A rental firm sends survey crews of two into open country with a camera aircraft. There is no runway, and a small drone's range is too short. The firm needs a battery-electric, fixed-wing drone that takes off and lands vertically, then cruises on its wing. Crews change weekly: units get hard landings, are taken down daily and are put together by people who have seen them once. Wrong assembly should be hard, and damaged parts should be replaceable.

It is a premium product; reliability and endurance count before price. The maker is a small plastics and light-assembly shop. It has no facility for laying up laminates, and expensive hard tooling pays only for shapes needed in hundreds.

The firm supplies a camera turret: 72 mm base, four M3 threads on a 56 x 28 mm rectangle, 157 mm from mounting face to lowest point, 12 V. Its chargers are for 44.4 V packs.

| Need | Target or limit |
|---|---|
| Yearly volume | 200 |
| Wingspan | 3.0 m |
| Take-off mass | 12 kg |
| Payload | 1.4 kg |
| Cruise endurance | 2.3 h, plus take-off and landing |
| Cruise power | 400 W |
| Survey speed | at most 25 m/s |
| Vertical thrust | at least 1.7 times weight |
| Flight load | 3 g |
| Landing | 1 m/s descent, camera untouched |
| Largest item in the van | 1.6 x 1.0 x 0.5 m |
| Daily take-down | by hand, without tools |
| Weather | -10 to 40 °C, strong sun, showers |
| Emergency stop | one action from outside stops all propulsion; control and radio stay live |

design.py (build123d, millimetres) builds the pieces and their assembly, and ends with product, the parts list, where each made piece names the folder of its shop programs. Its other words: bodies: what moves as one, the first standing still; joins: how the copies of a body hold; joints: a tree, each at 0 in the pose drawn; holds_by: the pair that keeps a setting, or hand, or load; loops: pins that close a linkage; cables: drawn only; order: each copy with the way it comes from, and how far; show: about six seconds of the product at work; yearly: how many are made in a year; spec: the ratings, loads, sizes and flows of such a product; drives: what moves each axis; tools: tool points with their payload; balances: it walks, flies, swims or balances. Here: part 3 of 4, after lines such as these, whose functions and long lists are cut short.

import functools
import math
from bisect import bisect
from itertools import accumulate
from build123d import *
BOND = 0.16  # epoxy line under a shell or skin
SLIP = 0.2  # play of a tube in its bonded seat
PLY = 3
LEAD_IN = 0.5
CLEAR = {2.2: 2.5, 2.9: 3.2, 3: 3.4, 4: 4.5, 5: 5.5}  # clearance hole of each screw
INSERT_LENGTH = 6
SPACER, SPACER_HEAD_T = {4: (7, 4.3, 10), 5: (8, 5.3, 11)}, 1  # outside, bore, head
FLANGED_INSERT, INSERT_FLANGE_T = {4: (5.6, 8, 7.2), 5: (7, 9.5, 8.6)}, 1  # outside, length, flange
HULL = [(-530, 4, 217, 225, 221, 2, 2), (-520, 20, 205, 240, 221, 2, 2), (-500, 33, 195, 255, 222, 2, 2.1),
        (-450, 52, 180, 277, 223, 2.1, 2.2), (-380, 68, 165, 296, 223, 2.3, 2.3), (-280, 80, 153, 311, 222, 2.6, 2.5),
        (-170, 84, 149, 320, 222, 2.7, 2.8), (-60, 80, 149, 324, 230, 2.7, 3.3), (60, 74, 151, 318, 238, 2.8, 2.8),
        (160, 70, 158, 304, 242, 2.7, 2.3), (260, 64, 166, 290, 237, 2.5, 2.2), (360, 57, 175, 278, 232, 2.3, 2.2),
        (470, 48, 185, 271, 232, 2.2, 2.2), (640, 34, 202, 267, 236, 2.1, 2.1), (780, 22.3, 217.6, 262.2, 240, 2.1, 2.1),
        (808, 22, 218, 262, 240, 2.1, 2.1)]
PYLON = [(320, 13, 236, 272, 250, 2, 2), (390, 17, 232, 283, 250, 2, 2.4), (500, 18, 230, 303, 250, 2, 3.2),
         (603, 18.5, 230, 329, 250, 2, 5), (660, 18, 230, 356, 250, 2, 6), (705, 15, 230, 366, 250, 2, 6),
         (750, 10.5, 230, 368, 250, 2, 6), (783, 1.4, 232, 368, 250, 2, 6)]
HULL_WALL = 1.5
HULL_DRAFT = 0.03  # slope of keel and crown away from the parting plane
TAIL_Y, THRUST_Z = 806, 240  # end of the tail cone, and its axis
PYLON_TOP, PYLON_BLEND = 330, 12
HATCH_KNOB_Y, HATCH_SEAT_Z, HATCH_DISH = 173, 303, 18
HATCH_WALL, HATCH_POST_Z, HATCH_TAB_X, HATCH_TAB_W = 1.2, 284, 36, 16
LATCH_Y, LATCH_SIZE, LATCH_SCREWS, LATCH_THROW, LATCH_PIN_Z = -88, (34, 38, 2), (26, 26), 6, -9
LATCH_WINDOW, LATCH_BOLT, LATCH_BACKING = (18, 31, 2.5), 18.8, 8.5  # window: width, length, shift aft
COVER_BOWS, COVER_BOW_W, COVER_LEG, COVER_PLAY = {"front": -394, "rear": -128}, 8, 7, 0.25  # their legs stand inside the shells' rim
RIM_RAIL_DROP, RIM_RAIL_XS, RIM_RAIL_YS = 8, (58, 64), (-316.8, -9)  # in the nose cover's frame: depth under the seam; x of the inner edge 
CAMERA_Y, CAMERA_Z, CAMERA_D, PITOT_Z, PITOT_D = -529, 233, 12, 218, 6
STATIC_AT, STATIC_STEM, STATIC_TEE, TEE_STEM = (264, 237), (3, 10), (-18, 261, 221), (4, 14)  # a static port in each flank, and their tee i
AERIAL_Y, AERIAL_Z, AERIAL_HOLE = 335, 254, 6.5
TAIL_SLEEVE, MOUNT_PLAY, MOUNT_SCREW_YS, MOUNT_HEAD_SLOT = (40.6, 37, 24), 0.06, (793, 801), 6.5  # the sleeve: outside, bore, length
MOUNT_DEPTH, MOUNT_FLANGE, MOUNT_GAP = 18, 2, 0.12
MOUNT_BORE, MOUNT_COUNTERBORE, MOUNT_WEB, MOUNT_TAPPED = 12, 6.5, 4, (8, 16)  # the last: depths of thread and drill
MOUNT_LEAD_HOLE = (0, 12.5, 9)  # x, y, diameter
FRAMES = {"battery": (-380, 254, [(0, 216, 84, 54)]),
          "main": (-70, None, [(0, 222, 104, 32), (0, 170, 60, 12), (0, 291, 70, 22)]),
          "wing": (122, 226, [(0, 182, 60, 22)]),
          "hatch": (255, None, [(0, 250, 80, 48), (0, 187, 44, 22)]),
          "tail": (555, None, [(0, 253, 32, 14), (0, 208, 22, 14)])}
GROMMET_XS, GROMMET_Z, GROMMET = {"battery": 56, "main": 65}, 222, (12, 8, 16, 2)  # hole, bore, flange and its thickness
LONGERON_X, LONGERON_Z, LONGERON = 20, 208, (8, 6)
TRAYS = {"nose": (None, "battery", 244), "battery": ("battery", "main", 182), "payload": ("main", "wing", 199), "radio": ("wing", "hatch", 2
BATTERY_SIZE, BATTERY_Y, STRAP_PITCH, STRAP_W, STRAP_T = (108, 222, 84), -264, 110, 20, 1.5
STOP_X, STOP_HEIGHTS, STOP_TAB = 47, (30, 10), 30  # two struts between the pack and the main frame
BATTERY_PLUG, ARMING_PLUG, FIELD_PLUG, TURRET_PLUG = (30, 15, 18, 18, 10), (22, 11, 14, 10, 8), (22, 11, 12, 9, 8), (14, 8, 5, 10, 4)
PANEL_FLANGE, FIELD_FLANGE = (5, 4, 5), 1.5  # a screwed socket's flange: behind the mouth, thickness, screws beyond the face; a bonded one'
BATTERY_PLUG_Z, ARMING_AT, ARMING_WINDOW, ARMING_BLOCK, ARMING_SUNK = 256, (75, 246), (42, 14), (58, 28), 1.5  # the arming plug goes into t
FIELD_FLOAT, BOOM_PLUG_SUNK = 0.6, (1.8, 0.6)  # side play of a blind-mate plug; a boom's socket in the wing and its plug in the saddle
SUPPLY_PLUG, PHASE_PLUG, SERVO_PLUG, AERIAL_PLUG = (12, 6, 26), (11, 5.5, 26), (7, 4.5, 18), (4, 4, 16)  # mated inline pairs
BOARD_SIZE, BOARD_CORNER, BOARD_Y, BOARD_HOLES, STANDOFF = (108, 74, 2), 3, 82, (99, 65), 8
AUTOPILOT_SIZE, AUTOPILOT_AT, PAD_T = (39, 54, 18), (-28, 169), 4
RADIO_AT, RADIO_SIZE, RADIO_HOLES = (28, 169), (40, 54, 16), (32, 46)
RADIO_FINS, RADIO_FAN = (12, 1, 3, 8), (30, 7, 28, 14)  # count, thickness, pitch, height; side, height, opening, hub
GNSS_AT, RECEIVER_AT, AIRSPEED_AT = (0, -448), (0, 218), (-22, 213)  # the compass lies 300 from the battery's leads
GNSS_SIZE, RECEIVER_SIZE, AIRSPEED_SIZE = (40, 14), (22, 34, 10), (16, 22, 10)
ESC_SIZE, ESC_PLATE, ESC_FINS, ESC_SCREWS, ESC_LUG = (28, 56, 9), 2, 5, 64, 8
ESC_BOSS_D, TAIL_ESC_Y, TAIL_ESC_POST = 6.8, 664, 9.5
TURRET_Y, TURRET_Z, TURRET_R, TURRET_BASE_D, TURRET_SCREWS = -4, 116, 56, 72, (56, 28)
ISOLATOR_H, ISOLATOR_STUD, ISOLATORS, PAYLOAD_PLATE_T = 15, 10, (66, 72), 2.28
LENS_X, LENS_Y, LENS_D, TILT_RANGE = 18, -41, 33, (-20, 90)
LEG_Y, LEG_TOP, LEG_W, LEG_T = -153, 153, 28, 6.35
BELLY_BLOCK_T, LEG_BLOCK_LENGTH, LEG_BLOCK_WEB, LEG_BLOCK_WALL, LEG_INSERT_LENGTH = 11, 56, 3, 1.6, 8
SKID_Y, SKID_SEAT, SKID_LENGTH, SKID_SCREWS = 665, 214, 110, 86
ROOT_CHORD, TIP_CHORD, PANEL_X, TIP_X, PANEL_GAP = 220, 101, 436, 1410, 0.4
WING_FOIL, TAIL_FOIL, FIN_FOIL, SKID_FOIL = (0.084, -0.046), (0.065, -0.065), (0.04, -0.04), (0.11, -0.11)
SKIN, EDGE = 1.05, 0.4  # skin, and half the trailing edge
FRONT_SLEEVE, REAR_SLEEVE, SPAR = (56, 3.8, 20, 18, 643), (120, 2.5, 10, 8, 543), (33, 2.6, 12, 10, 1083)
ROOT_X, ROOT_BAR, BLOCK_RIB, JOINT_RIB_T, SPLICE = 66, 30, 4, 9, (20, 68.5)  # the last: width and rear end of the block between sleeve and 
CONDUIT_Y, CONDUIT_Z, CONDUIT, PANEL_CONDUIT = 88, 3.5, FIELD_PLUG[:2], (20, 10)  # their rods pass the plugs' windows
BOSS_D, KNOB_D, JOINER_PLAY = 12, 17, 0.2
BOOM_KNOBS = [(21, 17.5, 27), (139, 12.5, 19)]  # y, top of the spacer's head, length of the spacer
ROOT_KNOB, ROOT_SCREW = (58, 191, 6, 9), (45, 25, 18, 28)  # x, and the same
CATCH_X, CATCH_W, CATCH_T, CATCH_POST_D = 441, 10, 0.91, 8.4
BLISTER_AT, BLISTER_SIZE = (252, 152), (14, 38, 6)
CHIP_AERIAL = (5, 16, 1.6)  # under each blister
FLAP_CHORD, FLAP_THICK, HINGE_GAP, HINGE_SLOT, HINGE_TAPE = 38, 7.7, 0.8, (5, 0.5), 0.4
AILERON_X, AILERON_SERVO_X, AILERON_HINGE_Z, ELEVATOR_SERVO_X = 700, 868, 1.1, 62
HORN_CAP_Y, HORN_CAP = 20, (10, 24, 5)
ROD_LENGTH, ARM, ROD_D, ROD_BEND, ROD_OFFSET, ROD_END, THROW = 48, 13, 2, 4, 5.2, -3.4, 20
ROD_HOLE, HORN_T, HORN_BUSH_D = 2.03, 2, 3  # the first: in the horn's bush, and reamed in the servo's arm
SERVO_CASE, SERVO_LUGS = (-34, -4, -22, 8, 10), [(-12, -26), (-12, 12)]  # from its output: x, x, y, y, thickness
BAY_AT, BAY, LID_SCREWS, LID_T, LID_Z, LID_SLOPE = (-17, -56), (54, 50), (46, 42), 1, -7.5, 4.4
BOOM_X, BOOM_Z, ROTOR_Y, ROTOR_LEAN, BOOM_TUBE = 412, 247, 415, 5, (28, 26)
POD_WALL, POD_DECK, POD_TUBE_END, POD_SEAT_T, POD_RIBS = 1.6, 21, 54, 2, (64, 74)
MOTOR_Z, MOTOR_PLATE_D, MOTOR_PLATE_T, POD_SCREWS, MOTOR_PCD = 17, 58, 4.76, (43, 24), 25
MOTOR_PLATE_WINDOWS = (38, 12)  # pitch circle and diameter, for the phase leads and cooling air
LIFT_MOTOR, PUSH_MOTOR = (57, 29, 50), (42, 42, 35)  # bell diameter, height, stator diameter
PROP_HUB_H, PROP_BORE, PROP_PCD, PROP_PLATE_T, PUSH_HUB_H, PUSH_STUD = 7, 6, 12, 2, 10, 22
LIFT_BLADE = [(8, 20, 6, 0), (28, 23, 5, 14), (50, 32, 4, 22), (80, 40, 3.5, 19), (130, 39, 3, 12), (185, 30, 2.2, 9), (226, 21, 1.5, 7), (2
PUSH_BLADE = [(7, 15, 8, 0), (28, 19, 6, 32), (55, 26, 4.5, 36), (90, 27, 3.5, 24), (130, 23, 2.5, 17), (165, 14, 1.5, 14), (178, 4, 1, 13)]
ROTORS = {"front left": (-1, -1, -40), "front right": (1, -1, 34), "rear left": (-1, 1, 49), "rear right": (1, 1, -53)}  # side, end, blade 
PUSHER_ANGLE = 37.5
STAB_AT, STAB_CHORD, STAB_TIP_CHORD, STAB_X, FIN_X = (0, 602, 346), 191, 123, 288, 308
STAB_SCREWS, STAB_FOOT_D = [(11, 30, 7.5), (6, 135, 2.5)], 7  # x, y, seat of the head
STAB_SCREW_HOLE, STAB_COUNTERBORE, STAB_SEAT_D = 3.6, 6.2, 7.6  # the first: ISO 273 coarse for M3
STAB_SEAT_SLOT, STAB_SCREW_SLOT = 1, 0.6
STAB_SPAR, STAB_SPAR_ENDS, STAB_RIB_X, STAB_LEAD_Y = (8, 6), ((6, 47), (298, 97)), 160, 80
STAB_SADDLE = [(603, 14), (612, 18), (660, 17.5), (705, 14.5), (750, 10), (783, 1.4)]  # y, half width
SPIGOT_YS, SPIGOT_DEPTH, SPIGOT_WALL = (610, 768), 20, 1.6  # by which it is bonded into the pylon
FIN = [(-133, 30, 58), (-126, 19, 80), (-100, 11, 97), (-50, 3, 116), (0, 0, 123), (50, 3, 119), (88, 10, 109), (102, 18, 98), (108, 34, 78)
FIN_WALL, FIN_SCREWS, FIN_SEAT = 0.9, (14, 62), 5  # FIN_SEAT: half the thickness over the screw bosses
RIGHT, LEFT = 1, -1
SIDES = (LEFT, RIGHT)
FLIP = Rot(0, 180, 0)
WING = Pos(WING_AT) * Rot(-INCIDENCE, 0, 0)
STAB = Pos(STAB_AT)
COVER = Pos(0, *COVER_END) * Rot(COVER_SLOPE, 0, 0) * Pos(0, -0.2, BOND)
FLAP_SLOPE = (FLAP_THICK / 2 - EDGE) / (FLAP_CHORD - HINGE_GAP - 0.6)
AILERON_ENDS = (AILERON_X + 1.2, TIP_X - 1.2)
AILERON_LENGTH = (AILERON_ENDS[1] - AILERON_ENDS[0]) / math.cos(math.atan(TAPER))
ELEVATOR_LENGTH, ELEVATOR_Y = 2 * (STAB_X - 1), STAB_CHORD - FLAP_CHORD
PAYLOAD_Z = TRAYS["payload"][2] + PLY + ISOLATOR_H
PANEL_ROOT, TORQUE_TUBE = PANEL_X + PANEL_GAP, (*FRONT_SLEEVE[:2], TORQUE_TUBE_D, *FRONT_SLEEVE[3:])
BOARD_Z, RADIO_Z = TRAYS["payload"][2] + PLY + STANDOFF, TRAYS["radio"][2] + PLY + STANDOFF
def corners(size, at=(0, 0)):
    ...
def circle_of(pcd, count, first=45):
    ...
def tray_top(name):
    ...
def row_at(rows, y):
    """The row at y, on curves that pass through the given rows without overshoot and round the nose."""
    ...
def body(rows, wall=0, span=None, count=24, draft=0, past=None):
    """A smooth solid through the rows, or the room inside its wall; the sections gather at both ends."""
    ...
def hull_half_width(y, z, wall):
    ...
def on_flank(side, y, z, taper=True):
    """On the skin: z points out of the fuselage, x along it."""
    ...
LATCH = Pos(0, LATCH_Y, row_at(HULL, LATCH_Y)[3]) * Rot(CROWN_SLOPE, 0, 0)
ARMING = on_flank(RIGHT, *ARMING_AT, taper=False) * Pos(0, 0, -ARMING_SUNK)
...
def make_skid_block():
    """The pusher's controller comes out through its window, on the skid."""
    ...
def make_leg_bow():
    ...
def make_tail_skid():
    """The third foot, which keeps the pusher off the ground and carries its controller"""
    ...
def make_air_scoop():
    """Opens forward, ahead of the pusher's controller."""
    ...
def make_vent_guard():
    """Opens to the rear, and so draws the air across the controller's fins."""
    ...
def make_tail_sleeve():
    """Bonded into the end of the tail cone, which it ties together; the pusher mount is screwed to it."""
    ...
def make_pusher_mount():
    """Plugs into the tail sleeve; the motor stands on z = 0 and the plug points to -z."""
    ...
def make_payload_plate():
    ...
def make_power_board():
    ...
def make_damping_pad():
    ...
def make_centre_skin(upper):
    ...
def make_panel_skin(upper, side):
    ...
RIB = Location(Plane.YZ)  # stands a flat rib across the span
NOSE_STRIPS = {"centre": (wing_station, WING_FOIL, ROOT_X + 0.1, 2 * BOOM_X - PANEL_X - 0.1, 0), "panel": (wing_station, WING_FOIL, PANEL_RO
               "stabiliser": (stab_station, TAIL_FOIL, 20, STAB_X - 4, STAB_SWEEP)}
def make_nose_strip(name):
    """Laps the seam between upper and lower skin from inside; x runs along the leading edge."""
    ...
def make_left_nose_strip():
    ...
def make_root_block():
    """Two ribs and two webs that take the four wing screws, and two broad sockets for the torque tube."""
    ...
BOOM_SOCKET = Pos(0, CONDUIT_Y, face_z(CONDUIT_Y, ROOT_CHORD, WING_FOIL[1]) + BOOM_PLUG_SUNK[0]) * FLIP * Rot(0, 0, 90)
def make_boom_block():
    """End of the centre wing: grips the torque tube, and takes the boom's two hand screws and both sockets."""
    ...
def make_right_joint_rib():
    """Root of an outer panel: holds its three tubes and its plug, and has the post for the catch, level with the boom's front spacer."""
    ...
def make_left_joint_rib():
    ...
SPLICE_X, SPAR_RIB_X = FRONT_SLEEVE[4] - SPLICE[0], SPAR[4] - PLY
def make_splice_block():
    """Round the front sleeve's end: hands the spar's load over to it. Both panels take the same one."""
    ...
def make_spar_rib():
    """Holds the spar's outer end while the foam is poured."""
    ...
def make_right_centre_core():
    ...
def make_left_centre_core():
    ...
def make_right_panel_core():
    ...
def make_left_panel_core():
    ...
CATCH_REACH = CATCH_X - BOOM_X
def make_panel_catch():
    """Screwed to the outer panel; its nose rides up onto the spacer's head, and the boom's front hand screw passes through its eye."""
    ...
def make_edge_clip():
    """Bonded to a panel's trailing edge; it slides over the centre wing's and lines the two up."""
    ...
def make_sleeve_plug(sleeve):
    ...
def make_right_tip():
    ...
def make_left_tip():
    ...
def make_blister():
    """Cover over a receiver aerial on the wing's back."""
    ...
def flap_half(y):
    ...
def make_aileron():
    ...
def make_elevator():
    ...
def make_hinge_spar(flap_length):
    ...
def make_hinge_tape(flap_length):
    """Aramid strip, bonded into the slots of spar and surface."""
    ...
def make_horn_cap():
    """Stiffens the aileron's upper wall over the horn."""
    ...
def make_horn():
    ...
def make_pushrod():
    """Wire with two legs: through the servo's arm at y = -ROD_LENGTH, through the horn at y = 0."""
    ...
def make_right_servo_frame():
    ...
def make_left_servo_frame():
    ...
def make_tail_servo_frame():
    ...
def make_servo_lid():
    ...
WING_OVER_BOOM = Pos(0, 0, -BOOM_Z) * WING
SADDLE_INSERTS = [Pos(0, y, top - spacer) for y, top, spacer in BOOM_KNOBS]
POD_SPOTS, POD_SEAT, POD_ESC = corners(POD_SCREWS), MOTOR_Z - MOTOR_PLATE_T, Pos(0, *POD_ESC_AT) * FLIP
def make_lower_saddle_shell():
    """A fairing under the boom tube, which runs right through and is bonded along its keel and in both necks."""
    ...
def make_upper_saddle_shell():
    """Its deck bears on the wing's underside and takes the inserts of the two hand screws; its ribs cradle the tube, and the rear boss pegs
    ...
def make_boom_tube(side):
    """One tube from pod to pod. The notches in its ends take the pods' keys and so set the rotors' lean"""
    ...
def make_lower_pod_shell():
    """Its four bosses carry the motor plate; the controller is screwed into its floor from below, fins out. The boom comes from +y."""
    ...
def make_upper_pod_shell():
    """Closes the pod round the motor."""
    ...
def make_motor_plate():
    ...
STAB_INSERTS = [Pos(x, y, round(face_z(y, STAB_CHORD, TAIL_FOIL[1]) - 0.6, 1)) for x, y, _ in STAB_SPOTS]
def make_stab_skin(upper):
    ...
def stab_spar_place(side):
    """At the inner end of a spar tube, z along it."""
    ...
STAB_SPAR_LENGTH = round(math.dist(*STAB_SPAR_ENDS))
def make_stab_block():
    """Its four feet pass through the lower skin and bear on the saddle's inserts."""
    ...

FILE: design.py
def make_stab_saddle():
    """Caps the pylon and seats the stabiliser; its spigot follows the pylon's walls and is bonded to both."""
    base = PYLON_TOP + 0.12
    hinge = STAB_AT[1] + ELEVATOR_Y - 8
    with BuildPart() as bosses:
        with Locations(*[(0, STAB_AT[1] + y, base) for _, y, _ in STAB_SCREWS]):
            Box(40, 9, 8, align=HIGH)
    with BuildPart() as spigot:
        add(body(PYLON, HULL_WALL + BOND, SPIGOT_YS, 14, HULL_DRAFT))
        add(body(PYLON, HULL_WALL + BOND + SPIGOT_WALL, (SPIGOT_YS[0] + SPIGOT_WALL, SPIGOT_YS[1] - 6), 14, HULL_DRAFT) - bosses.part, mode=Mode.SUBTRACT)
        with Locations((0, STAB_AT[1], base)):
            Box(60, 400, SPIGOT_DEPTH, align=HIGH, mode=Mode.INTERSECT)
    with BuildPart() as saddle:
        with BuildSketch(Plane.XY.offset(base)):
            Polygon(*[(x, y) for y, x in STAB_SADDLE], *[(-x, y) for y, x in STAB_SADDLE[::-1]], align=None)
            fillet([v for v in vertices() if v.Y < STAB_SADDLE[1][0] + 1], 5)
        extrude(amount=STAB_AT[2] - base - 1)
        add(STAB * UNDER_WING * stab(-30, 0, 30), mode=Mode.SUBTRACT)
        with Locations((0, hinge, base + 1.2)):  # room for the elevator
            Box(40, 60, 30, align=(Align.CENTER, Align.MIN, Align.MIN), mode=Mode.SUBTRACT)
        add(spigot.part)
        with Locations(*[STAB * place for place in STAB_INSERTS]):
            add(insert_hole(3), mode=Mode.SUBTRACT)
        with Locations(*[STAB * place for place in STAB_INSERTS[:2]]):  # the front feet locate the stabiliser
            Cylinder(STAB_SEAT_D / 2, 5, align=LOW, mode=Mode.SUBTRACT)
        with BuildSketch(*[STAB * place for place in STAB_INSERTS[2:]]):  # the rear feet keep it square, and float fore and aft
            SlotCenterToCenter(STAB_SEAT_SLOT, STAB_SEAT_D, 90)
        extrude(amount=5, mode=Mode.SUBTRACT)
        with BuildSketch(Plane.XY.offset(base)):
            with Locations((0, STAB_AT[1] + STAB_LEAD_Y)):
                SlotOverall(76, 17, 90)
        extrude(amount=20, both=True, mode=Mode.SUBTRACT)
    return saddle.part


FIN_LEAD = STAB_CHORD - STAB_TIP_CHORD


@functools.cache
def fin_body():
    low, high = FIN[0][0], FIN[-1][0]
    return UPRIGHT * blade([row_at(FIN, low + (high - low) * math.sin(k * math.pi / 48) ** 2) for k in range(25)], FIN_FOIL)


def make_fin():
    with BuildPart() as fin:
        add(fin_body())
        for rows in (FIN[1:4], FIN[5:8]):  # hollow above and below the solid root
            root = (math.copysign(9, rows[0][0]), 1.5, FIN[4][2] - 3)
            add(UPRIGHT * ruled([foil(z, lead + 2, chord - 4, FIN_FOIL, FIN_WALL, 0.25 * chord) for z, lead, chord in sorted([root, *rows])]), mode=Mode.SUBTRACT)
        with Locations(*[(0, y, 0) for y in (30, 46)]):  # powder and water leave through the root and the lower tip
            Cylinder(2.5, 30, mode=Mode.SUBTRACT)
        with BuildSketch(Plane.XY.offset(FIN[0][0])):
            with Locations((0, FIN[0][1] + 17)):
                SlotOverall(16, 2.2, 90)
        extrude(amount=12, both=True, mode=Mode.SUBTRACT)
        with Locations(*[Location((0, y, 0), (0, 90, 0)) for y in FIN_SCREWS]):
            Cylinder(4, 2 * FIN_SEAT)
            Cylinder(CLEAR[3] / 2, 30, mode=Mode.SUBTRACT)
    return fin.part


@functools.cache
def make_right_fin_fitting():
    """Closes the stabiliser's tip and cradles the fin."""
    x, lead, chord = stab_station(STAB_X)
    with BuildPart() as fitting:
        add(stab_room(x - 9, x + 0.5))
        add(ruled([foil(v, lead, chord, TAIL_FOIL) for v in (x + 0.2, FIN_X - 1)]))
        with Locations((FIN_X - 1, lead + 1, 0)):  # nose in front of the fin
            with BuildPart(mode=Mode.PRIVATE) as nose:
                Box(16, 10, 12)
                fillet(nose.edges(), 4)
            add(nose.part)
        with Locations((FIN_X - 0.1, lead - 0.3, 0)):  # the fin comes from outside
            add(UPRIGHT * ruled([foil(z, 0, chord + 1, (0.043, -0.043)) for z in (-12, 12)]), mode=Mode.SUBTRACT)
            Box(20, chord, 30, align=(Align.MIN, Align.MIN, Align.CENTER), mode=Mode.SUBTRACT)
        with Locations(stab_spar_place(RIGHT) * Pos(0, 0, STAB_SPAR_LENGTH - 24) * FLIP):
            add(socket(STAB_SPAR[0] + SLIP, 24.1), mode=Mode.SUBTRACT)
        with Locations(*[Location((FIN_X - FIN_SEAT, lead + y, 0), (0, 90, 0)) for y in FIN_SCREWS]):
            Cylinder(4.3, 10, align=LOW, mode=Mode.SUBTRACT)
            add(insert_hole(3), mode=Mode.SUBTRACT)
    return fitting.part


def make_left_fin_fitting():
    return mirrored(make_right_fin_fitting())


# ================================================================ bought units
def make_tube(outside, bore, length):
    with BuildPart() as tube:
        Cylinder(outside / 2, length, align=LOW)
        Hole(bore / 2)
    return tube.part


def make_motor_base(size):
    """Outrunner's fixed part: four arms with M3 holes on a 25 circle, and the bearing tube."""
    bell, height, stator = size
    with BuildPart() as base:
        with BuildSketch():
            Circle(bell / 2 - 1)
            with PolarLocations(stator * 0.4, 4):
                Circle(stator * 0.115, mode=Mode.SUBTRACT)
            with Locations(*circle_of(MOTOR_PCD, 4)):
                Circle(1.5, mode=Mode.SUBTRACT)
        extrude(amount=4)
        Cylinder(stator * 0.2, height - 7, align=LOW)
        Hole(4.05)
    return base.part


def make_motor_windings(size):
    bell, height, stator = size
    with BuildPart() as windings:
        with BuildSketch(Plane.XY.offset(5.5)):
            Circle(stator / 2)
            Circle(stator * 0.2, mode=Mode.SUBTRACT)
            with PolarLocations(stator * 0.42, 12):
                Rectangle(stator * 0.3, stator * 0.04, mode=Mode.SUBTRACT)
        extrude(amount=height - 12.5)
    return windings.part


def make_motor_bell(size, stud, screws=()):
    """Outrunner's turning part: magnet ring, spoked lid, shaft and propeller seat."""
    bell, height, stator = size
    with BuildPart() as rotor:
        with BuildSketch(Plane.XZ):
            Polygon((0, 0.5), (4, 0.5), (4, height - 6.8), (9, height - 6.8), (9, height - 4), (stator / 2 + 0.3, height - 5), (stator / 2 + 0.3, 4.5), (bell / 2, 4.5),
                    (bell / 2, height - 4), (bell / 2 - 2, height - 2), (10, height - 1), (10, height), (PROP_BORE / 2, height),
                    (PROP_BORE / 2, height + stud - LEAD_IN), (PROP_BORE / 2 - LEAD_IN, height + stud), (0, height + stud), align=None)
        revolve()
        with BuildSketch(Plane.XY.offset(height)):
            with PolarLocations(5.5 + stator / 4, 6, 30):
                RectangleRounded(stator / 2 - 12, stator * 0.22, 1.5)
        extrude(amount=-6, mode=Mode.SUBTRACT)
        for x, y in screws:
            with Locations((x, y, height)):
                Hole(1.5, 5.5)
    return rotor.part


PROP_SPOTS = circle_of(PROP_PCD, 2, 0)


def make_propeller(rows, hub_d, hub_h, hand, screws=()):
    """Two blades along x; hand 1 turns anticlockwise, seen from +z, to pull toward +z."""
    planes = [Plane((r, 0, hub_h / 2 + min(r - rows[0][0], 20) * 0.06), (0, hand * math.cos(math.radians(a)), math.sin(math.radians(a))), (1, 0, 0)) for r, _, _, a in rows]
    with BuildPart() as propeller:
        Cylinder(hub_d / 2, hub_h, align=LOW)
        with PolarLocations(0, 2):
            add(Solid.make_loft([Wire([Edge.make_ellipse(chord / 2, thick / 2, plane)]) for (_, chord, thick, _), plane in zip(rows, planes)]))
        Hole(PROP_BORE / 2 + 0.03)
        for spot in screws:
            with Locations(spot):
                Hole(1.6)
    return propeller.part


def make_propeller_plate():
    with BuildPart() as plate:
        Cylinder(10, PROP_PLATE_T, align=LOW)
        chamfer(plate.edges().group_by(Axis.Z)[-1], LEAD_IN)
        with Locations(*PROP_SPOTS):
            Hole(1.6)
    return plate.part


def make_case(size, radius=2):
    """A plain electronics case on z = 0."""
    with BuildPart() as case:
        with BuildSketch():
            RectangleRounded(*size[:2], radius)
        extrude(amount=size[2])
        chamfer(case.edges().group_by(Axis.Z)[-1], radius / 3)
    return case.part


def make_speed_controller():
    """Sealed; its lugs bear on z = 0, with the body below and the fins above. The supply leads leave at -y, the phases at +y."""
    width, length, depth = ESC_SIZE
    with BuildPart() as controller:
        add(FLIP * make_case(ESC_SIZE))
        with BuildSketch():
            RectangleRounded(width, length, 2)
            SlotCenterToCenter(ESC_SCREWS, ESC_LUG, 90)
            with Locations(*ESC_SPOTS):
                Circle(CLEAR[2.9] / 2, mode=Mode.SUBTRACT)
        extrude(amount=ESC_PLATE)
        with Locations((0, 0, ESC_PLATE)):
            with GridLocations(4, 0, 7, 1):
                Box(1.4, length - 2, ESC_FINS, align=LOW)
    return controller.part


def make_autopilot():
    with BuildPart() as autopilot:
        add(make_case(AUTOPILOT_SIZE, 3))
        with Locations((0, 0, AUTOPILOT_SIZE[2])):
            with GridLocations(24, 11, 2, 4):
                Box(4, 8, 1, align=HIGH, mode=Mode.SUBTRACT)  # keyed sockets
    return autopilot.part


def make_radio():
    """Its fan blows down through the fins on its lid; the fan's blades are not drawn"""
    (count, thick, pitch, high), (side, deep, opening, hub) = RADIO_FINS, RADIO_FAN
    with BuildPart() as radio:
        add(make_case((*RADIO_SIZE[:2], 2)))
        add(make_case((RADIO_SIZE[0] - 1, RADIO_SIZE[1] - 17, RADIO_SIZE[2])))
        with Locations((0, 0, RADIO_SIZE[2])):
            with GridLocations(pitch, 0, count, 1):
                Box(thick, side + 4, high, align=LOW)
        with BuildSketch(Plane.XY.offset(RADIO_SIZE[2] + high)):
            RectangleRounded(side, side, 2)
            Circle(opening / 2, mode=Mode.SUBTRACT)
            Circle(hub / 2)
        extrude(amount=deep)
        with Locations(*corners(RADIO_HOLES)):
            Hole(CLEAR[3] / 2)
    return radio.part


def make_gnss():
    with BuildPart() as puck:
        Cylinder(GNSS_SIZE[0] / 2, GNSS_SIZE[1], align=LOW)
        fillet(puck.edges().group_by(Axis.Z)[-1], 5)
    return puck.part


def make_strap():
    width, _, height = BATTERY_SIZE
    with BuildPart() as strap:
        with BuildSketch(Plane.XZ):
            with Locations((0, (height - PLY) / 2)):
                RectangleRounded(width + 2 * STRAP_T, height + PLY + 2 * STRAP_T, STRAP_T + 0.5)
                RectangleRounded(width, height + PLY, 0.5, mode=Mode.SUBTRACT)
        extrude(amount=STRAP_W / 2, both=True)
    return strap.part


def keyed_nose(plug, play):
    """Section of a plug's nose, with one corner off so that it goes in one way only."""
    w, h, key = plug[0] / 2 - 1.5 + play, plug[1] / 2 - 1.5 + play, 0.45 * plug[1]
    return Face(Wire.make_polygon([(-w, -h), (w, -h), (w, h - key), (w - key, h), (-w, h)]))


def plug_body(plug, depth, rim=0):
    """Under z = 0; a rim round the face sets the depth of one that is bonded in."""
    with BuildPart() as housing:
        for more, deep in ((0, depth), (rim, rim))[:1 + bool(rim)]:
            with BuildSketch():
                RectangleRounded(plug[0] + 2 * more, plug[1] + 2 * more, 1 + more)
            extrude(amount=-deep)
    return housing.part


def make_socket(plug, play, rim=0):
    """Mouth on z = 0, body below; one without a rim has a flange with two M3 nuts."""
    behind, thick, beyond_face = PANEL_FLANGE
    with BuildPart() as housing:
        add(plug_body(plug, plug[2], rim))
        if not rim:
            with BuildSketch(Plane.XY.offset(-behind)):
                RectangleRounded(plug[0] + 2 * beyond_face + 8, plug[1], 4)
                with Locations(*socket_screws(plug)):
                    Circle(1.5, mode=Mode.SUBTRACT)
            extrude(amount=-thick)
        extrude(keyed_nose(plug, play), amount=-plug[4] - 0.3, mode=Mode.SUBTRACT)
    return housing.part


def make_plug(plug, rim=0, loop=False):
    """Shoulder on z = 0, nose below; the arming plug has a loop to pull it by."""
    width, _, _, length, nose = plug
    with BuildPart() as housing:
        add(FLIP * plug_body(plug, length, rim))
        extrude(keyed_nose(plug, 0), amount=-nose)
        if loop:
            with BuildSketch(Plane.XZ):
                with Locations((0, length + 5)):
                    RectangleRounded(width - 1, 20, 7)
                    Circle(5, mode=Mode.SUBTRACT)
            extrude(amount=2.5, both=True)
    return housing.part


def make_servo_case():
    """Thin wing servo; the output's axis is x."""
    x0, x1, y0, y1, thick = SERVO_CASE
    with BuildPart() as case:
        with Locations(((x0 + x1) / 2, (y0 + y1) / 2, 0)):
            Box(x1 - x0, y1 - y0, thick)
        chamfer(case.edges().filter_by(Axis.X), 0.8)
        with BuildSketch():
            SlotCenterPoint(((SERVO_LUGS[0][0]), (y0 + y1) / 2), SERVO_LUGS[0], 7)
            with Locations(*SERVO_LUGS):
                Circle(CLEAR[2.2] / 2, mode=Mode.SUBTRACT)
        extrude(amount=1, both=True)
        with Locations(Location((x1, 0, 0), (0, 90, 0))):
            Hole(2.55, 6)
    return case.part


def make_servo_output():
    with BuildPart() as output:
        with BuildSketch(Plane.YZ):
            Circle(4)
            SlotCenterPoint((0, -ARM / 2), (0, 0), 5)
            with Locations((0, -ARM)):
                Circle(ROD_HOLE / 2, mode=Mode.SUBTRACT)
        extrude(amount=1, both=True)
        with BuildSketch(Plane.YZ):
            Circle(2.5)
        extrude(amount=SERVO_CASE[1] - 5.9)
    return output.part


def make_turret_base():
    """Pan motor and slip ring; its top is z = 0."""
    with BuildPart() as base:
        Cylinder(TURRET_BASE_D / 2, 31, align=HIGH)
        with Locations(*corners(TURRET_SCREWS)):
            Hole(1.5, 8)
        extrude(keyed_nose(TURRET_PLUG, 0.1), amount=-TURRET_PLUG[2], mode=Mode.SUBTRACT)
        with Locations(Pos(0, 0, -31) * FLIP):
            Hole(15.05, 12)
    return base.part


def make_turret_yoke():
    """Hood and cheeks with the tilt motor; the tilt axis is x."""
    neck = PAYLOAD_Z - 31.2 - TURRET_Z
    with BuildPart() as yoke:
        with BuildSketch(Plane.XZ):
            with BuildLine():
                RadiusArc((0, -TURRET_R - 2), (TURRET_R + 2, 0), -TURRET_R - 2)
                Polyline((TURRET_R + 2, 0), (52, 52), (44, 63), (33, 64), (33, neck), (15, neck), (15, neck + 12), (0, neck + 12), (0, -TURRET_R - 2))
            make_face()
        revolve()
        with Locations((0, 0, TURRET_R + 1)):
            Box(81, 200, 200, align=HIGH, mode=Mode.SUBTRACT)
        with Locations(Rot(0, 90, 0)):
            Cylinder(8.05, 98, mode=Mode.SUBTRACT)
    return yoke.part


def make_turret_ball():
    with BuildPart() as ball:
        Sphere(TURRET_R)
        with Locations((0, LENS_Y, 0)):
            Box(80, 200, 200, align=(Align.CENTER, Align.MIN, Align.CENTER), mode=Mode.INTERSECT)
        with Locations(Rot(0, 90, 0)):
            Cylinder(8, 97.6)
        with Locations(*[Location((side * LENS_X, LENS_Y, 0), (90, 0, 0)) for side in SIDES]):
            Hole(LENS_D / 2 + 0.05, 3)
    return ball.part


def make_disc(d, height):
    with BuildPart() as disc:
        Cylinder(d / 2, height, align=LOW)
    return disc.part


def make_isolator():
    with BuildPart() as isolator:
        Cylinder(7.5, ISOLATOR_H, align=LOW)
        with Locations((0, 0, -ISOLATOR_STUD)):
            Cylinder(2, ISOLATOR_H + 2 * ISOLATOR_STUD, align=LOW)  # M4
    return isolator.part


def make_grommet():
    """Pushed in along +z until its lip springs out behind a frame that stands from z = 0 to PLY."""
    hole, bore, flange, thick = GROMMET
    with BuildPart() as grommet:
        with Locations((0, 0, -thick / 2)):
            Cylinder(flange / 2, thick)
        fillet(grommet.edges().filter_by(GeomType.CIRCLE), 0.4 * thick)
        Cylinder(hole / 2, PLY, align=LOW)
        with Locations((0, 0, PLY)):
            Cone(hole / 2 + 0.6, hole / 2 - 0.6, thick, align=LOW)
        Hole(bore / 2)
    return grommet.part


def make_static_port():
    """A thin disc on the skin, at z = 0, with its hose stem inside."""
    d, length = STATIC_STEM
    with BuildPart() as port:
        Cone(4, 3, 0.6, align=LOW)
        Cylinder(d / 2, length, align=HIGH)
        Hole(0.5)
    return port.part


def make_hose_tee():
    with BuildPart() as tee:
        Cylinder(2.5, 16, rotation=(0, 90, 0))
        Cylinder(TEE_STEM[0] / 2, TEE_STEM[1], rotation=(90, 0, 0), align=LOW)
    return tee.part


def make_nose_camera():
    """Looks along +z from z = 0."""
    with BuildPart() as camera:
        Cylinder(CAMERA_D / 2, 30, align=HIGH)
        chamfer(camera.edges().group_by(Axis.Z)[-1], 1)
        Hole(4, 1)
    return camera.part


def make_pitot():
    with BuildPart() as pitot:
        with BuildSketch(Plane.XZ):
            Polygon((1, -34), (2, -34), (2, -27), (PITOT_D / 2, -27), (PITOT_D / 2, 0), (4.5, 0), (4.5, 3), (3, 4), (3, 10), (2, 12), (1, 12), align=None)
        revolve()
    return pitot.part


def make_aerial():
    """Stub aerial in a 6.5 bulkhead hole."""
    with BuildPart() as aerial:
        Cylinder(AERIAL_HOLE / 2 - 0.1, 14, align=HIGH)
        Cylinder(4, 3, align=LOW)
        fillet(aerial.edges().group_by(Axis.Z)[-1], 1.5)
    return aerial.part


def make_latch_case():
    width, length, thick = LATCH_SIZE
    with BuildPart() as case:
        with BuildSketch():
            RectangleRounded(width, length, 3)
            with Locations(*corners(LATCH_SCREWS)):
                Circle(CLEAR[2.2] / 2, mode=Mode.SUBTRACT)
        extrude(amount=thick)
        with Locations((0, 1, 0)):
            Box(14, 16, 14, align=HIGH)
            with Locations((0, -LATCH_THROW / 2 + 2, thick)):
                Box(6.2, 6.1 + LATCH_THROW, 14, align=HIGH, mode=Mode.SUBTRACT)
        with Locations(Location((0, 4, LATCH_PIN_Z), (-90, 0, 0))):
            Cylinder(2.05, 10, align=LOW, mode=Mode.SUBTRACT)
    return case.part


def make_latch_bolt():
    thick = LATCH_SIZE[2]
    with BuildPart() as bolt:
        with Locations((0, 3, thick + 0.05)):
            Box(18, 14, 1.5, align=LOW)
            with GridLocations(0, 4, 1, 3):
                Box(18, 1.5, 2.3, align=LOW)  # thumb ribs
            Box(6, 6, 13.9, align=HIGH)
        with Locations(Location((0, 3, LATCH_PIN_Z), (-90, 0, 0))):
            Cylinder(2, LATCH_BOLT, align=LOW)
        chamfer(bolt.edges().group_by(Axis.Y)[-1], 1)
    return bolt.part


def make_knob(thread, length, across):
    """Three-lobed hand screw; its collar bears on z = 0."""
    neck = 0.36 * across
    with BuildPart() as knob:
        with BuildSketch(Plane.XY.offset(neck)) as grip:
            Circle(across / 2)
            with PolarLocations(across * 0.72, 3, 90):
                Circle(across * 0.32, mode=Mode.SUBTRACT)
            fillet(grip.vertices(), across / 10)
        extrude(amount=across * 0.45)
        fillet(knob.edges().group_by(Axis.Z)[-1], across / 14)
        Cone(0.8 * thread, thread, neck, align=LOW)
        Cylinder(thread / 2, length, align=HIGH)
    return knob.part


# Heads: diameter, height, key
HEADS = {("ISO4762", 3): (5.5, 3, 2.5), ("ISO4762", 4): (7, 4, 3), ("ISO7380", 3): (5.7, 1.65, 2), ("ISO7380", 4): (7.6, 2.2, 2.5), ("TAPPING", 2.2): (4.2, 1.83, 1.3),
         ("TAPPING", 2.9): (5.5, 2.41, 1.7)}


@functools.cache
def make_screw(kind, d, length):
    across, high, key = HEADS[kind, d]
    shoulder, crown = (0.9 * high, 0.45 * across) if kind == "ISO4762" else (0.3 * high, 0.27 * across)
    point, tip = (0.8 * d, 0.1 * d) if kind == "TAPPING" else (0.12 * d, 0.38 * d)
    with BuildPart() as screw:
        with BuildSketch(Plane.XZ):
            Polygon((0, -length), (tip, -length), (d / 2, point - length), (d / 2, 0), (across / 2, 0), (across / 2, shoulder), (crown, high), (0, high), align=None)
        revolve()
        with BuildSketch(Plane.XY.offset(high)):
            if kind == "TAPPING":
                Rectangle(1.5 * key, 0.5)
                Rectangle(0.5, 1.5 * key)
            else:
                RegularPolygon(key / 2, 6, major_radius=False)
        extrude(amount=-0.55 * high, mode=Mode.SUBTRACT)
    return screw.part


@functools.cache
def make_insert(d, length=INSERT_LENGTH):
    with BuildPart() as insert:
        Cylinder((d + 1) / 2, length, align=HIGH)
        Hole(d / 2)
    return insert.part


def make_flanged_insert(d):
    outside, length, flange = FLANGED_INSERT[d]
    with BuildPart() as insert:
        Cylinder(outside / 2, length, align=HIGH)
        Cylinder(flange / 2, INSERT_FLANGE_T, align=HIGH)
        Hole(d / 2)
    return insert.part


def make_spacer(d, length):
    """Its foot stands on z = 0."""
    outside, bore, head = SPACER[d]
    with BuildPart() as sleeve:
        Cylinder(outside / 2, length, align=LOW)
        with Locations((0, 0, length)):
            Cylinder(head / 2, SPACER_HEAD_T, align=HIGH)
            Hole(bore / 2)
    return sleeve.part


def make_standoff():
    with BuildPart() as standoff:
        Cylinder(0.59 * 5.5, STANDOFF, align=LOW)
        chamfer(standoff.edges().filter_by(GeomType.CIRCLE), 0.08 * 5.5)
        with BuildSketch():
            RegularPolygon(5.5 / 2, 6, major_radius=False, rotation=30)
        extrude(amount=STANDOFF, mode=Mode.INTERSECT)
        Hole(1.5)
    return standoff.part


LOCK_NUTS = {4: (7, 3.2, 5), 6: (10, 5.2, 7)}  # across flats, height of the hexagon, height in all


def make_lock_nut(d):
    across, hexagon, height = LOCK_NUTS[d]
    with BuildPart() as nut:
        with BuildSketch():
            RegularPolygon(across / 2, 6, major_radius=False)
        extrude(amount=hexagon)
        Cylinder(0.47 * across, height, align=LOW)
        Hole(d / 2)
    return nut.part


# ================================================================ where things stand
ALONG_X, ALONG_Y, FORWARD = Rot(0, 90, 0), Rot(-90, 0, 0), Rot(90, 0, 0)
PUSHER = Pos(0, TAIL_Y + MOUNT_FLANGE + MOUNT_GAP, THRUST_Z) * ALONG_Y
PUSHER_BLADES = PUSHER * Rot(0, 0, -PUSHER_ANGLE)
BOOMS = [Pos(side * BOOM_X, 0, BOOM_Z) for side in SIDES]
PODS = [Pos(side * BOOM_X, end * ROTOR_Y, BOOM_Z) * Rot(0, side * ROTOR_LEAN, 0) * Rot(0, 0, 90 + 90 * end) for side, end, _ in ROTORS.values()]
MOTORS = [pod * Pos(0, 0, MOTOR_Z) for pod in PODS]
BELLS = [motor * Rot(0, 0, angle) for motor, (_, _, angle) in zip(MOTORS, ROTORS.values())]
HUBS = [bell * Pos(0, 0, LIFT_MOTOR[1]) for bell in BELLS]
POD_ESCS, TAIL_ESC = [pod * POD_ESC for pod in PODS], Pos(0, TAIL_ESC_Y, SKID_SEAT + TAIL_ESC_POST)
SUPPLY_PLUGS = [*(pod * Pos(8, 12, 4) * ALONG_Y for pod in PODS), Pos(0, 590, 244) * ALONG_Y]
PHASE_PLUGS = [*(pod * Pos(-8, 8, 4) * ALONG_Y for pod in PODS), Pos(0, TAIL_ESC_Y, 250) * ALONG_Y]
BATTERY_SOCKET = Pos(0, FRAMES["main"][0] + PLY - PANEL_FLANGE[0], BATTERY_PLUG_Z) * FORWARD
STATIC_PORTS = [on_flank(side, *STATIC_AT) for side in SIDES]
AERIAL_PLUGS = [Pos(side * 9, 92, 256) * ALONG_Y for side in SIDES]
PANEL_PLUGS = [WING * Pos(side * PANEL_X, CONDUIT_Y, CONDUIT_Z) * Rot(0, 0, 90 - 90 * side) * RIB for side in SIDES]
# The two booms' plugs and sockets are turned opposite ways, so that neither boom goes onto the other's side
BOOM_SOCKETS, BOOM_PLUGS = ([WING * Pos(side * BOOM_X, 0, 0) * seat * Rot(0, 0, 90 - 90 * side) for side in SIDES] for seat in (BOOM_SOCKET, BOOM_SOCKET * Pos(0, 0, sum(BOOM_PLUG_SUNK))))
CATCHES = [WING * Pos(side * BOOM_X, *BOOM_KNOBS[0][:2]) * Rot(0, 0, 90 - 90 * side) for side in SIDES]
FINS = [STAB * Pos(side * FIN_X, FIN_LEAD, 0) for side in SIDES]
TURRET = Pos(0, TURRET_Y, TURRET_Z)
AERIAL = Pos(-hull_half_width(AERIAL_Y - 4, AERIAL_Z - 3, 0), AERIAL_Y, AERIAL_Z) * Rot(0, -90, 0)
BLISTER_SLOPE = math.degrees(math.atan((rise(0.6 * ROOT_CHORD, ROOT_CHORD, WING_FOIL[0]) - EDGE) / (0.4 * ROOT_CHORD)))
BLISTERS = [WING * Pos(side * BLISTER_AT[0], BLISTER_AT[1], rise(BLISTER_AT[1], ROOT_CHORD, WING_FOIL[0]) + 0.1) * Rot(-BLISTER_SLOPE, 0, 0) for side in SIDES]
# Left aileron, right aileron and elevator: the hinge at the horn, the hinge's middle, and which way the servo lies
CONTROLS = {"left aileron": (WING * aileron_hinge(LEFT, AILERON_SERVO_X), WING * aileron_hinge(LEFT, sum(AILERON_ENDS) / 2), LEFT),
            "right aileron": (WING * aileron_hinge(RIGHT, AILERON_SERVO_X), WING * aileron_hinge(RIGHT, sum(AILERON_ENDS) / 2), RIGHT),
            "elevator": (STAB * ELEVATOR_BAY, STAB * Pos(0, ELEVATOR_Y, 0), RIGHT)}
HORNS, HINGES, HANDS = zip(*CONTROLS.values())
SERVOS = [horn * Pos(0, -ROD_LENGTH, 0) for horn in HORNS]
RODS = [horn * Pos(0, 0, -ARM) * Rot(0, 90 - 90 * hand, 0) for horn, hand in zip(HORNS, HANDS)]
LIDS = [horn * Pos(hand * BAY_AT[0], BAY_AT[1], LID_Z) * Rot(LID_SLOPE, 0, 0) * Pos(0, 0, -LID_T) for horn, hand in zip(HORNS, HANDS)]
SERVO_PLUGS = [*(horn * Pos(hand * -53, BAY_AT[1], 0) * Rot(0, -90 * hand, 0) * Rot(0, 0, 90) for horn, hand in zip(HORNS[:2], HANDS)), STAB * Pos(0, STAB_LEAD_Y, -28) * FLIP]
GROMMETS = [Pos(side * x, FRAMES[name][0], GROMMET_Z) * ALONG_Y for name, x in GROMMET_XS.items() for side in SIDES]


def rib_places(x, thickness=PLY, frame=WING):
    return [frame * Pos(v, 0, 0) * RIB for v in (-x - thickness, x)]


def spanwise(tube, x):
    """A wing tube that starts at x and runs to the right."""
    return WING * Pos(x, *tube[:2]) * ALONG_X


def panel_tubes(tube):
    return each([spanwise(tube, x) for x in (-tube[4], PANEL_ROOT)], make_tube(*tube[2:4], tube[4] - PANEL_ROOT))


def spacers(x, y, top, length, thread):
    return each([WING * Pos(side * x, y, top - length) for side in SIDES], make_spacer(thread, length))


def sleeve_plugs(sleeve):
    return [spanwise(sleeve, x) * make_sleeve_plug(sleeve) for x in (-sleeve[4], sleeve[4] - PLY)]


def joiner(sleeve, bore):
    half = sleeve[4] - PLY - 0.5
    return spanwise(sleeve, -half) * make_tube(sleeve[3] - JOINER_PLAY, bore, 2 * half)


def each(places, piece):
    return [place * piece for place in places]


def spots_at(spots, z, down=False):
    return [Pos(x, y, z) * (FLIP if down else Location()) for x, y in spots]


if __name__ == "__main__":
    tapping_screw = make_screw("TAPPING", 2.2, 6.5)
    assembly = Compound(children=[
        # fuselage
        Location() * make_right_shell(),  # Right shell
        Location() * make_left_shell(),  # Left shell
        Location() * make_seam_strip("front keel"),  # Front keel strip
        Location() * make_seam_strip("rear keel"),  # Rear keel strip
        Location() * make_seam_strip("crown"),  # Crown strip
        Location() * make_left_root_blend(),  # Left root blend
        Location() * make_right_root_blend(),  # Right root blend
        Pos(0, FRAMES["battery"][0] + PLY, 0) * FORWARD * make_frame("battery"),  # Battery frame
        Pos(0, FRAMES["main"][0] + PLY, 0) * FORWARD * make_frame("main"),  # Main frame
        Pos(0, FRAMES["wing"][0] + PLY, 0) * FORWARD * make_frame("wing"),  # Wing frame
        Pos(0, FRAMES["hatch"][0] + PLY, 0) * FORWARD * make_frame("hatch"),  # Hatch frame
        Pos(0, FRAMES["tail"][0] + PLY, 0) * FORWARD * make_frame("tail"),  # Tail frame
        *each(GROMMETS, make_grommet()),  # Grommet

        Pos(0, 0, TRAYS["nose"][2]) * make_tray("nose"),  # Nose tray
        Pos(0, 0, TRAYS["battery"][2]) * make_tray("battery"),  # Battery tray
        *each([Pos(side * STOP_X - PLY / 2, STOP_Y, tray_top("battery")) * RIB for side in SIDES], make_battery_stop()),  # Battery stop
        *each([COVER * Pos(0, 0, -RIM_RAIL_DROP) * FLIP, COVER * Pos(0, 0, -RIM_RAIL_DROP - PLY)], make_rim_rail()),  # Rim rail
        Pos(0, 0, TRAYS["payload"][2]) * make_tray("payload"),  # Payload tray
        Pos(0, 0, TRAYS["radio"][2]) * make_tray("radio"),  # Radio tray
        *each([Pos(side * LONGERON_X, FRAMES["wing"][0], LONGERON_Z) * ALONG_Y for side in SIDES], make_tube(*LONGERON, FRAMES["tail"][0] + PLY - FRAMES["wing"][0])),  # Longeron
        WING * make_front_beam(),  # Front beam
        WING * make_rear_beam(),  # Rear beam
        *each([WING * place for place in beam_inserts(ROOT_SCREW)], make_flanged_insert(4)),  # Front beam insert
        *each([WING * place for place in beam_inserts(ROOT_KNOB)], make_flanged_insert(5)),  # Rear beam insert
        Location() * make_nose_block(),  # Nose block
        Pos(0, CAMERA_Y, CAMERA_Z) * FORWARD * make_nose_camera(),  # Nose camera
        Pos(0, HULL[0][0] - 0.1, PITOT_Z) * FORWARD * make_pitot(),  # Pitot tube
        *each(STATIC_PORTS, make_static_port()),  # Static port
        Pos(STATIC_TEE) * make_hose_tee(),  # Hose tee
        Location() * make_air_scoop(),  # Air scoop
        Location() * make_vent_guard(),  # Vent guard
        AERIAL * make_aerial(),  # Link aerial
        # covers
        COVER * make_nose_cover(),  # Nose cover
        Location() * make_cover_tongue(),  # Cover tongue
        Pos(0, COVER_BOWS["front"] + PLY, 0) * FORWARD * make_cover_bow("front"),  # Front cover bow
        Pos(0, COVER_BOWS["rear"] + PLY, 0) * FORWARD * make_cover_bow("rear"),  # Rear cover bow
        LATCH * make_latch_backing(),  # Latch backing
        LATCH * make_latch_case(),  # Latch case
        LATCH * make_latch_bolt(),  # Latch bolt
        *each([LATCH * place for place in spots_at(corners(LATCH_SCREWS), LATCH_SIZE[2])], make_screw("TAPPING", 2.2, 9.5)),  # Latch screw
        Location() * make_hatch(),  # Hatch
        Pos(0, HATCH_KNOB_Y, HATCH_POST_Z) * make_insert(3),  # Hatch insert
        Pos(0, HATCH_KNOB_Y, HATCH_SEAT_Z) * make_knob(3, 25, 12),  # Hatch hand screw
        # undercarriage
        Location() * make_leg_block(),  # Leg block
        Pos(0, LEG_Y, 0) * make_leg_bow(),  # Leg bow
        *each(spots_at(LEG_SPOTS, LEG_TOP, True), make_insert(4, LEG_INSERT_LENGTH)),  # Leg insert
        *each(spots_at(LEG_SPOTS, LEG_TOP - LEG_T, True), make_screw("ISO7380", 4, 14)),  # Leg screw
        Location() * make_skid_block(),  # Skid block
        Location() * make_tail_skid(),  # Tail skid
        *each(spots_at(SKID_SPOTS, SKID_SEAT, True), make_insert(4)),  # Skid insert
        *each(spots_at(SKID_SPOTS, SKID_SEAT - 3, True), make_screw("ISO4762", 4, 10)),  # Skid screw
        # supply and avionics
        Pos(0, BATTERY_Y, tray_top("battery")) * make_case(BATTERY_SIZE, 4),  # Battery
        *each([Pos(0, y, tray_top("battery")) for y in STRAP_YS], make_strap()),  # Battery strap
        BATTERY_SOCKET * make_socket(BATTERY_PLUG, 0.1),  # Battery socket
        BATTERY_SOCKET * make_plug(BATTERY_PLUG),  # Battery plug
        ARMING * make_arming_block(),  # Arming block
        ARMING * make_socket(ARMING_PLUG, 0.1),  # Arming socket
        ARMING * make_plug(ARMING_PLUG, loop=True),  # Arming plug
        *each([seat * Pos(x, y, z) for seat, plug, z in ((BATTERY_SOCKET, BATTERY_PLUG, PLY - PANEL_FLANGE[0]), (ARMING, ARMING_PLUG, -1)) for x, y in socket_screws(plug)], make_screw("ISO7380", 3, 8)),  # Socket screw
        Pos(0, BOARD_Y, BOARD_Z) * make_power_board(),  # Power board
        *each(spots_at(BOARD_POSTS, tray_top("payload")) + spots_at(RADIO_POSTS, tray_top("radio")), make_standoff()),  # Standoff
        *each(spots_at(BOARD_POSTS, TRAYS["payload"][2], True) + spots_at(RADIO_POSTS, TRAYS["radio"][2], True), make_screw("ISO7380", 3, 6)),  # Standoff screw
        *each(spots_at(BOARD_POSTS, BOARD_Z + BOARD_SIZE[2]) + spots_at(RADIO_POSTS, RADIO_Z + 2), make_screw("ISO7380", 3, 5)),  # Board screw
        Pos(*AUTOPILOT_AT, tray_top("radio")) * make_damping_pad(),  # Damping pad
        Pos(*AUTOPILOT_AT, tray_top("radio") + PAD_T) * make_autopilot(),  # Autopilot
        Pos(*AIRSPEED_AT, tray_top("radio")) * make_case(AIRSPEED_SIZE),  # Airspeed sensor
        Pos(*RADIO_AT, RADIO_Z) * make_radio(),  # Data radio
        Pos(*GNSS_AT, tray_top("nose")) * make_gnss(),  # GNSS receiver
        Pos(*RECEIVER_AT, tray_top("radio")) * make_case(RECEIVER_SIZE),  # Control receiver
        *each(AERIAL_PLUGS, make_case(AERIAL_PLUG, 1.5)),  # Aerial plug
        # camera turret
        Location() * make_turret_well(),  # Turret well
        *each(spots_at(ISOLATOR_SPOTS, tray_top("payload")), make_isolator()),  # Isolator
        *each(spots_at(ISOLATOR_SPOTS, TRAYS["payload"][2], True), make_tube(9, 4.3, 0.8)),  # Isolator washer
        *each(spots_at(ISOLATOR_SPOTS, TRAYS["payload"][2] - 0.8, True) + spots_at(ISOLATOR_SPOTS, PAYLOAD_Z + PAYLOAD_PLATE_T), make_lock_nut(4)),  # Isolator nut
        Pos(0, TURRET_Y, PAYLOAD_Z) * make_payload_plate(),  # Payload plate
        Pos(0, TURRET_Y, PAYLOAD_Z) * make_turret_base(),  # Turret base
        TURRET * make_turret_yoke(),  # Turret yoke
        TURRET * make_turret_ball(),  # Turret ball
        *each([TURRET * Pos(side * LENS_X, LENS_Y + 3, 0) * FORWARD for side in SIDES], make_disc(LENS_D, 2)),  # Turret window
        *each(spots_at(TURRET_SPOTS, PAYLOAD_Z + PAYLOAD_PLATE_T), make_screw("ISO4762", 3, 8)),  # Turret screw
        Pos(0, TURRET_Y, PAYLOAD_Z) * make_plug(TURRET_PLUG),  # Turret plug
        # pusher
        PUSHER * make_tail_sleeve(),  # Tail sleeve
        PUSHER * make_pusher_mount(),  # Pusher mount
        *each([Pos(side * TAIL_SLEEVE[0] / 2, y, THRUST_Z) * Rot(0, side * 90, 0) for side in SIDES for y in MOUNT_SCREW_YS], make_screw("ISO7380", 3, 8)),  # Mount screw
        PUSHER * Pos(*MOUNT_LEAD_HOLE[:2], -12) * make_tube(MOUNT_LEAD_HOLE[2] - 0.1, 6, 12),  # Pusher cable bush
        PUSHER * make_motor_base(PUSH_MOTOR),  # Pusher stator
        PUSHER * make_motor_windings(PUSH_MOTOR),  # Pusher windings
        PUSHER_BLADES * make_motor_bell(PUSH_MOTOR, PUSH_STUD),  # Pusher bell
        *each([PUSHER * place for place in spots_at(circle_of(MOTOR_PCD, 4), -MOUNT_WEB, True)], make_screw("ISO4762", 3, 8)),  # Pusher motor screw
        PUSHER_BLADES * Pos(0, 0, PUSH_MOTOR[1]) * make_propeller(PUSH_BLADE, 22, PUSH_HUB_H, -1),  # Pusher propeller
        PUSHER * Pos(0, 0, PUSH_MOTOR[1] + PUSH_HUB_H) * make_tube(12, 6.4, 1.6),  # Propeller washer
        PUSHER * Pos(0, 0, PUSH_MOTOR[1] + PUSH_HUB_H + 1.6) * make_lock_nut(6),  # Propeller nut
        *each([*POD_ESCS, TAIL_ESC], make_speed_controller()),  # Speed controller
        *each([seat * place for seat in (*POD_ESCS, TAIL_ESC) for place in spots_at(ESC_SPOTS, ESC_PLATE)], make_screw("TAPPING", 2.9, 9.5)),  # Controller screw
        *each(SUPPLY_PLUGS, make_case(SUPPLY_PLUG, 1)),  # Supply plug
        *each(PHASE_PLUGS, make_case(PHASE_PLUG, 1)),  # Phase plug
        # centre wing
        WING * make_centre_skin(True),  # Centre upper skin
        WING * make_centre_skin(False),  # Centre lower skin
        spanwise(TORQUE_TUBE, -PANEL_X) * make_tube(*TORQUE_TUBE[2:4], 2 * PANEL_X),  # Centre front sleeve
        spanwise(REAR_SLEEVE, -PANEL_X) * make_tube(*REAR_SLEEVE[2:4], 2 * PANEL_X),  # Centre rear sleeve
        WING * make_root_block(),  # Root block
        *each([WING * Pos(-sum(NOSE_STRIPS["centre"][2:4]), 0, 0), WING], make_nose_strip("centre")),  # Centre nose strip
        WING * make_left_centre_core(),  # Left centre core
        WING * make_right_centre_core(),  # Right centre core
        *each([WING * Pos(side * BOOM_X, 0, 0) for side in SIDES], make_boom_block()),  # Boom block
        *each(PANEL_PLUGS + BOOM_SOCKETS, make_socket(FIELD_PLUG, FIELD_FLOAT, FIELD_FLANGE)),  # Wing socket
        *spacers(*ROOT_SCREW, 4),  # Front root spacer
        *spacers(*ROOT_KNOB, 5),  # Rear root spacer
        *spacers(BOOM_X, *BOOM_KNOBS[0], 5),  # Front boom spacer
        *spacers(BOOM_X, *BOOM_KNOBS[1], 5),  # Rear boom spacer
        *each(BLISTERS, make_case(CHIP_AERIAL, 0.6)),  # Receiver aerial
        *each(BLISTERS, make_blister()),  # Aerial blister
        *each([WING * Pos(side * ROOT_SCREW[0], *ROOT_SCREW[1:3]) for side in SIDES], make_screw("ISO4762", 4, 35)),  # Wing screw
        *each([WING * Pos(side * ROOT_KNOB[0], *ROOT_KNOB[1:3]) for side in SIDES], make_knob(5, 16, KNOB_D)),  # Wing hand screw
        joiner(FRONT_SLEEVE, 15),  # Front joiner
        joiner(REAR_SLEEVE, 5),  # Rear joiner
        # outer panels
        WING * make_panel_skin(True, LEFT),  # Left upper skin
        WING * make_panel_skin(False, LEFT),  # Left lower skin
        WING * make_panel_skin(True, RIGHT),  # Right upper skin
        WING * make_panel_skin(False, RIGHT),  # Right lower skin
        *panel_tubes(FRONT_SLEEVE),  # Panel front sleeve
        *panel_tubes(REAR_SLEEVE),  # Panel rear sleeve
        *panel_tubes(SPAR),  # Panel spar
        *sleeve_plugs(FRONT_SLEEVE),  # Front sleeve plug
        *sleeve_plugs(REAR_SLEEVE),  # Rear sleeve plug
        WING * make_left_joint_rib(),  # Left joint rib
        WING * make_right_joint_rib(),  # Right joint rib
        *each(rib_places(SPLICE_X, SPLICE[0]), make_splice_block()),  # Splice block
        *each(rib_places(SPAR_RIB_X), make_spar_rib()),  # Spar rib
        WING * make_left_nose_strip(),  # Left nose strip
        WING * make_nose_strip("panel"),  # Right nose strip
        WING * make_left_panel_core(),  # Left panel core
        WING * make_right_panel_core(),  # Right panel core
        WING * make_left_tip(),  # Left wing tip
        WING * make_right_tip(),  # Right wing tip
        *each([place * Pos(0, 0, PANEL_GAP) for place in PANEL_PLUGS] + BOOM_PLUGS, make_plug(FIELD_PLUG, FIELD_FLANGE)),  # Wing plug
        *each([WING * Pos(side * PANEL_ROOT, 0, 0) for side in SIDES], make_edge_clip()),  # Edge clip
        *each([catch * Pos(CATCH_REACH, 0, 0) for catch in CATCHES], make_insert(3)),  # Catch insert
        *each(CATCHES, make_panel_catch()),  # Panel catch
        *each([catch * Pos(CATCH_REACH, 0, CATCH_T) for catch in CATCHES], make_screw("ISO7380", 3, 6)),  # Catch screw
        # controls
        *each([HINGES[0] * FLIP, HINGES[1]], make_aileron()),  # Aileron
        *each(HINGES[:2], make_hinge_spar(AILERON_LENGTH)),  # Aileron hinge spar
        *each([hinge * Pos(0, 0, -HINGE_TAPE / 2) for hinge in HINGES[:2]], make_hinge_tape(AILERON_LENGTH)),  # Aileron hinge tape
        HINGES[2] * make_elevator(),  # Elevator
        HINGES[2] * make_hinge_spar(ELEVATOR_LENGTH),  # Elevator hinge spar
        HINGES[2] * Pos(0, 0, -HINGE_TAPE / 2) * make_hinge_tape(ELEVATOR_LENGTH),  # Elevator hinge tape
        HORNS[0] * make_left_servo_frame(),  # Left servo frame
        HORNS[1] * make_right_servo_frame(),  # Right servo frame
        HORNS[2] * make_tail_servo_frame(),  # Tail servo frame
        *each([servo * Rot(0, 90 - 90 * hand, 0) for servo, hand in zip(SERVOS, HANDS)], make_servo_case()),  # Servo case
        *each([servo * Rot(0, 0, 90 - 90 * hand) for servo, hand in zip(SERVOS, HANDS)], make_servo_output()),  # Servo arm
        *each([servo * Pos(hand * x, y, -1) * FLIP for servo, hand in zip(SERVOS, HANDS) for x, y in SERVO_LUGS], tapping_screw),  # Servo screw
        *each([LIDS[0] * Pos(0, 0, LID_T) * FLIP, *LIDS[1:]], make_servo_lid()),  # Servo lid
        *each([lid * place for lid in LIDS for place in spots_at(corners(LID_SCREWS), 0, True)], tapping_screw),  # Lid screw
        *each(SERVO_PLUGS, make_case(SERVO_PLUG, 0.6)),  # Servo plug
        *each(HORNS, make_horn()),  # Control horn
        *each([horn * Pos(-HORN_T / 2, 0, -ARM) * ALONG_X for horn in HORNS], make_tube(HORN_BUSH_D, ROD_HOLE, HORN_T)),  # Horn bush
        *each([horn * Pos(0, HORN_CAP_Y, flap_half(HORN_CAP_Y) + 0.05) * Rot(-math.degrees(math.atan(FLAP_SLOPE)), 0, 0) for horn in HORNS[:2]], make_horn_cap()),  # Horn cap
        *each(RODS, make_pushrod()),  # Pushrod
        *each([rod * Pos(-2.7, y, 0) * ALONG_X for rod in RODS for y in (-ROD_LENGTH, 0)], make_tube(4, ROD_D, 1.5)),  # Rod keeper
        # booms
        *each(BOOMS, make_lower_saddle_shell()),  # Lower saddle shell
        *each([boom * WING_OVER_BOOM for boom in BOOMS], make_upper_saddle_shell()),  # Upper saddle shell
        *each([boom * WING_OVER_BOOM * place for boom in BOOMS for place in SADDLE_INSERTS], make_flanged_insert(5)),  # Saddle insert
        BOOMS[0] * make_boom_tube(LEFT),  # Left boom tube
        BOOMS[1] * make_boom_tube(RIGHT),  # Right boom tube
        *each([catch * Pos(0, 0, CATCH_T) for catch in CATCHES], make_knob(5, 35, KNOB_D)),  # Front boom hand screw
        *each([WING * Pos(side * BOOM_X, *BOOM_KNOBS[1][:2]) for side in SIDES], make_knob(5, 25, KNOB_D)),  # Rear boom hand screw
        *each(PODS, make_lower_pod_shell()),  # Lower pod shell
        *each(PODS, make_upper_pod_shell()),  # Upper pod shell
        *each([pod * Pos(0, 0, POD_SEAT) for pod in PODS], make_motor_plate()),  # Motor plate
        *each([pod * place for pod in PODS for place in spots_at(POD_SPOTS, POD_SEAT - POD_SEAT_T, True)], make_screw("ISO4762", 3, 6)),  # Pod screw
        *each([pod * Pos(0, -MOTOR_PLATE_WINDOWS[0] / 2, POD_SEAT + 0.1) for pod in PODS], make_tube(MOTOR_PLATE_WINDOWS[1] - 0.1, 9, 4.5)),  # Pod cable bush
        *each(MOTORS, make_motor_base(LIFT_MOTOR)),  # Lift stator
        *each(MOTORS, make_motor_windings(LIFT_MOTOR)),  # Lift windings
        *each(BELLS, make_motor_bell(LIFT_MOTOR, 5, PROP_SPOTS)),  # Lift bell
        *each([pod * place for pod in PODS for place in spots_at(circle_of(MOTOR_PCD, 4), POD_SEAT, True)], make_screw("ISO4762", 3, 8)),  # Lift motor screw
        *each([HUBS[0], HUBS[3]], make_propeller(LIFT_BLADE, 26, PROP_HUB_H, 1, PROP_SPOTS)),  # Anticlockwise propeller
        *each([HUBS[1], HUBS[2]], make_propeller(LIFT_BLADE, 26, PROP_HUB_H, -1, PROP_SPOTS)),  # Clockwise propeller
        *each([hub * Pos(0, 0, PROP_HUB_H) for hub in HUBS], make_propeller_plate()),  # Propeller plate
        *each([hub * place for hub in HUBS for place in spots_at(PROP_SPOTS, PROP_HUB_H + PROP_PLATE_T)], make_screw("ISO7380", 3, 14)),  # Propeller screw
        # tail
        Location() * make_stab_saddle(),  # Stabiliser saddle
        *each([STAB * place for place in STAB_INSERTS], make_insert(3)),  # Stabiliser insert
        STAB * make_stab_skin(True),  # Stabiliser upper skin
        STAB * make_stab_skin(False),  # Stabiliser lower skin
        STAB * make_stab_block(),  # Stabiliser block
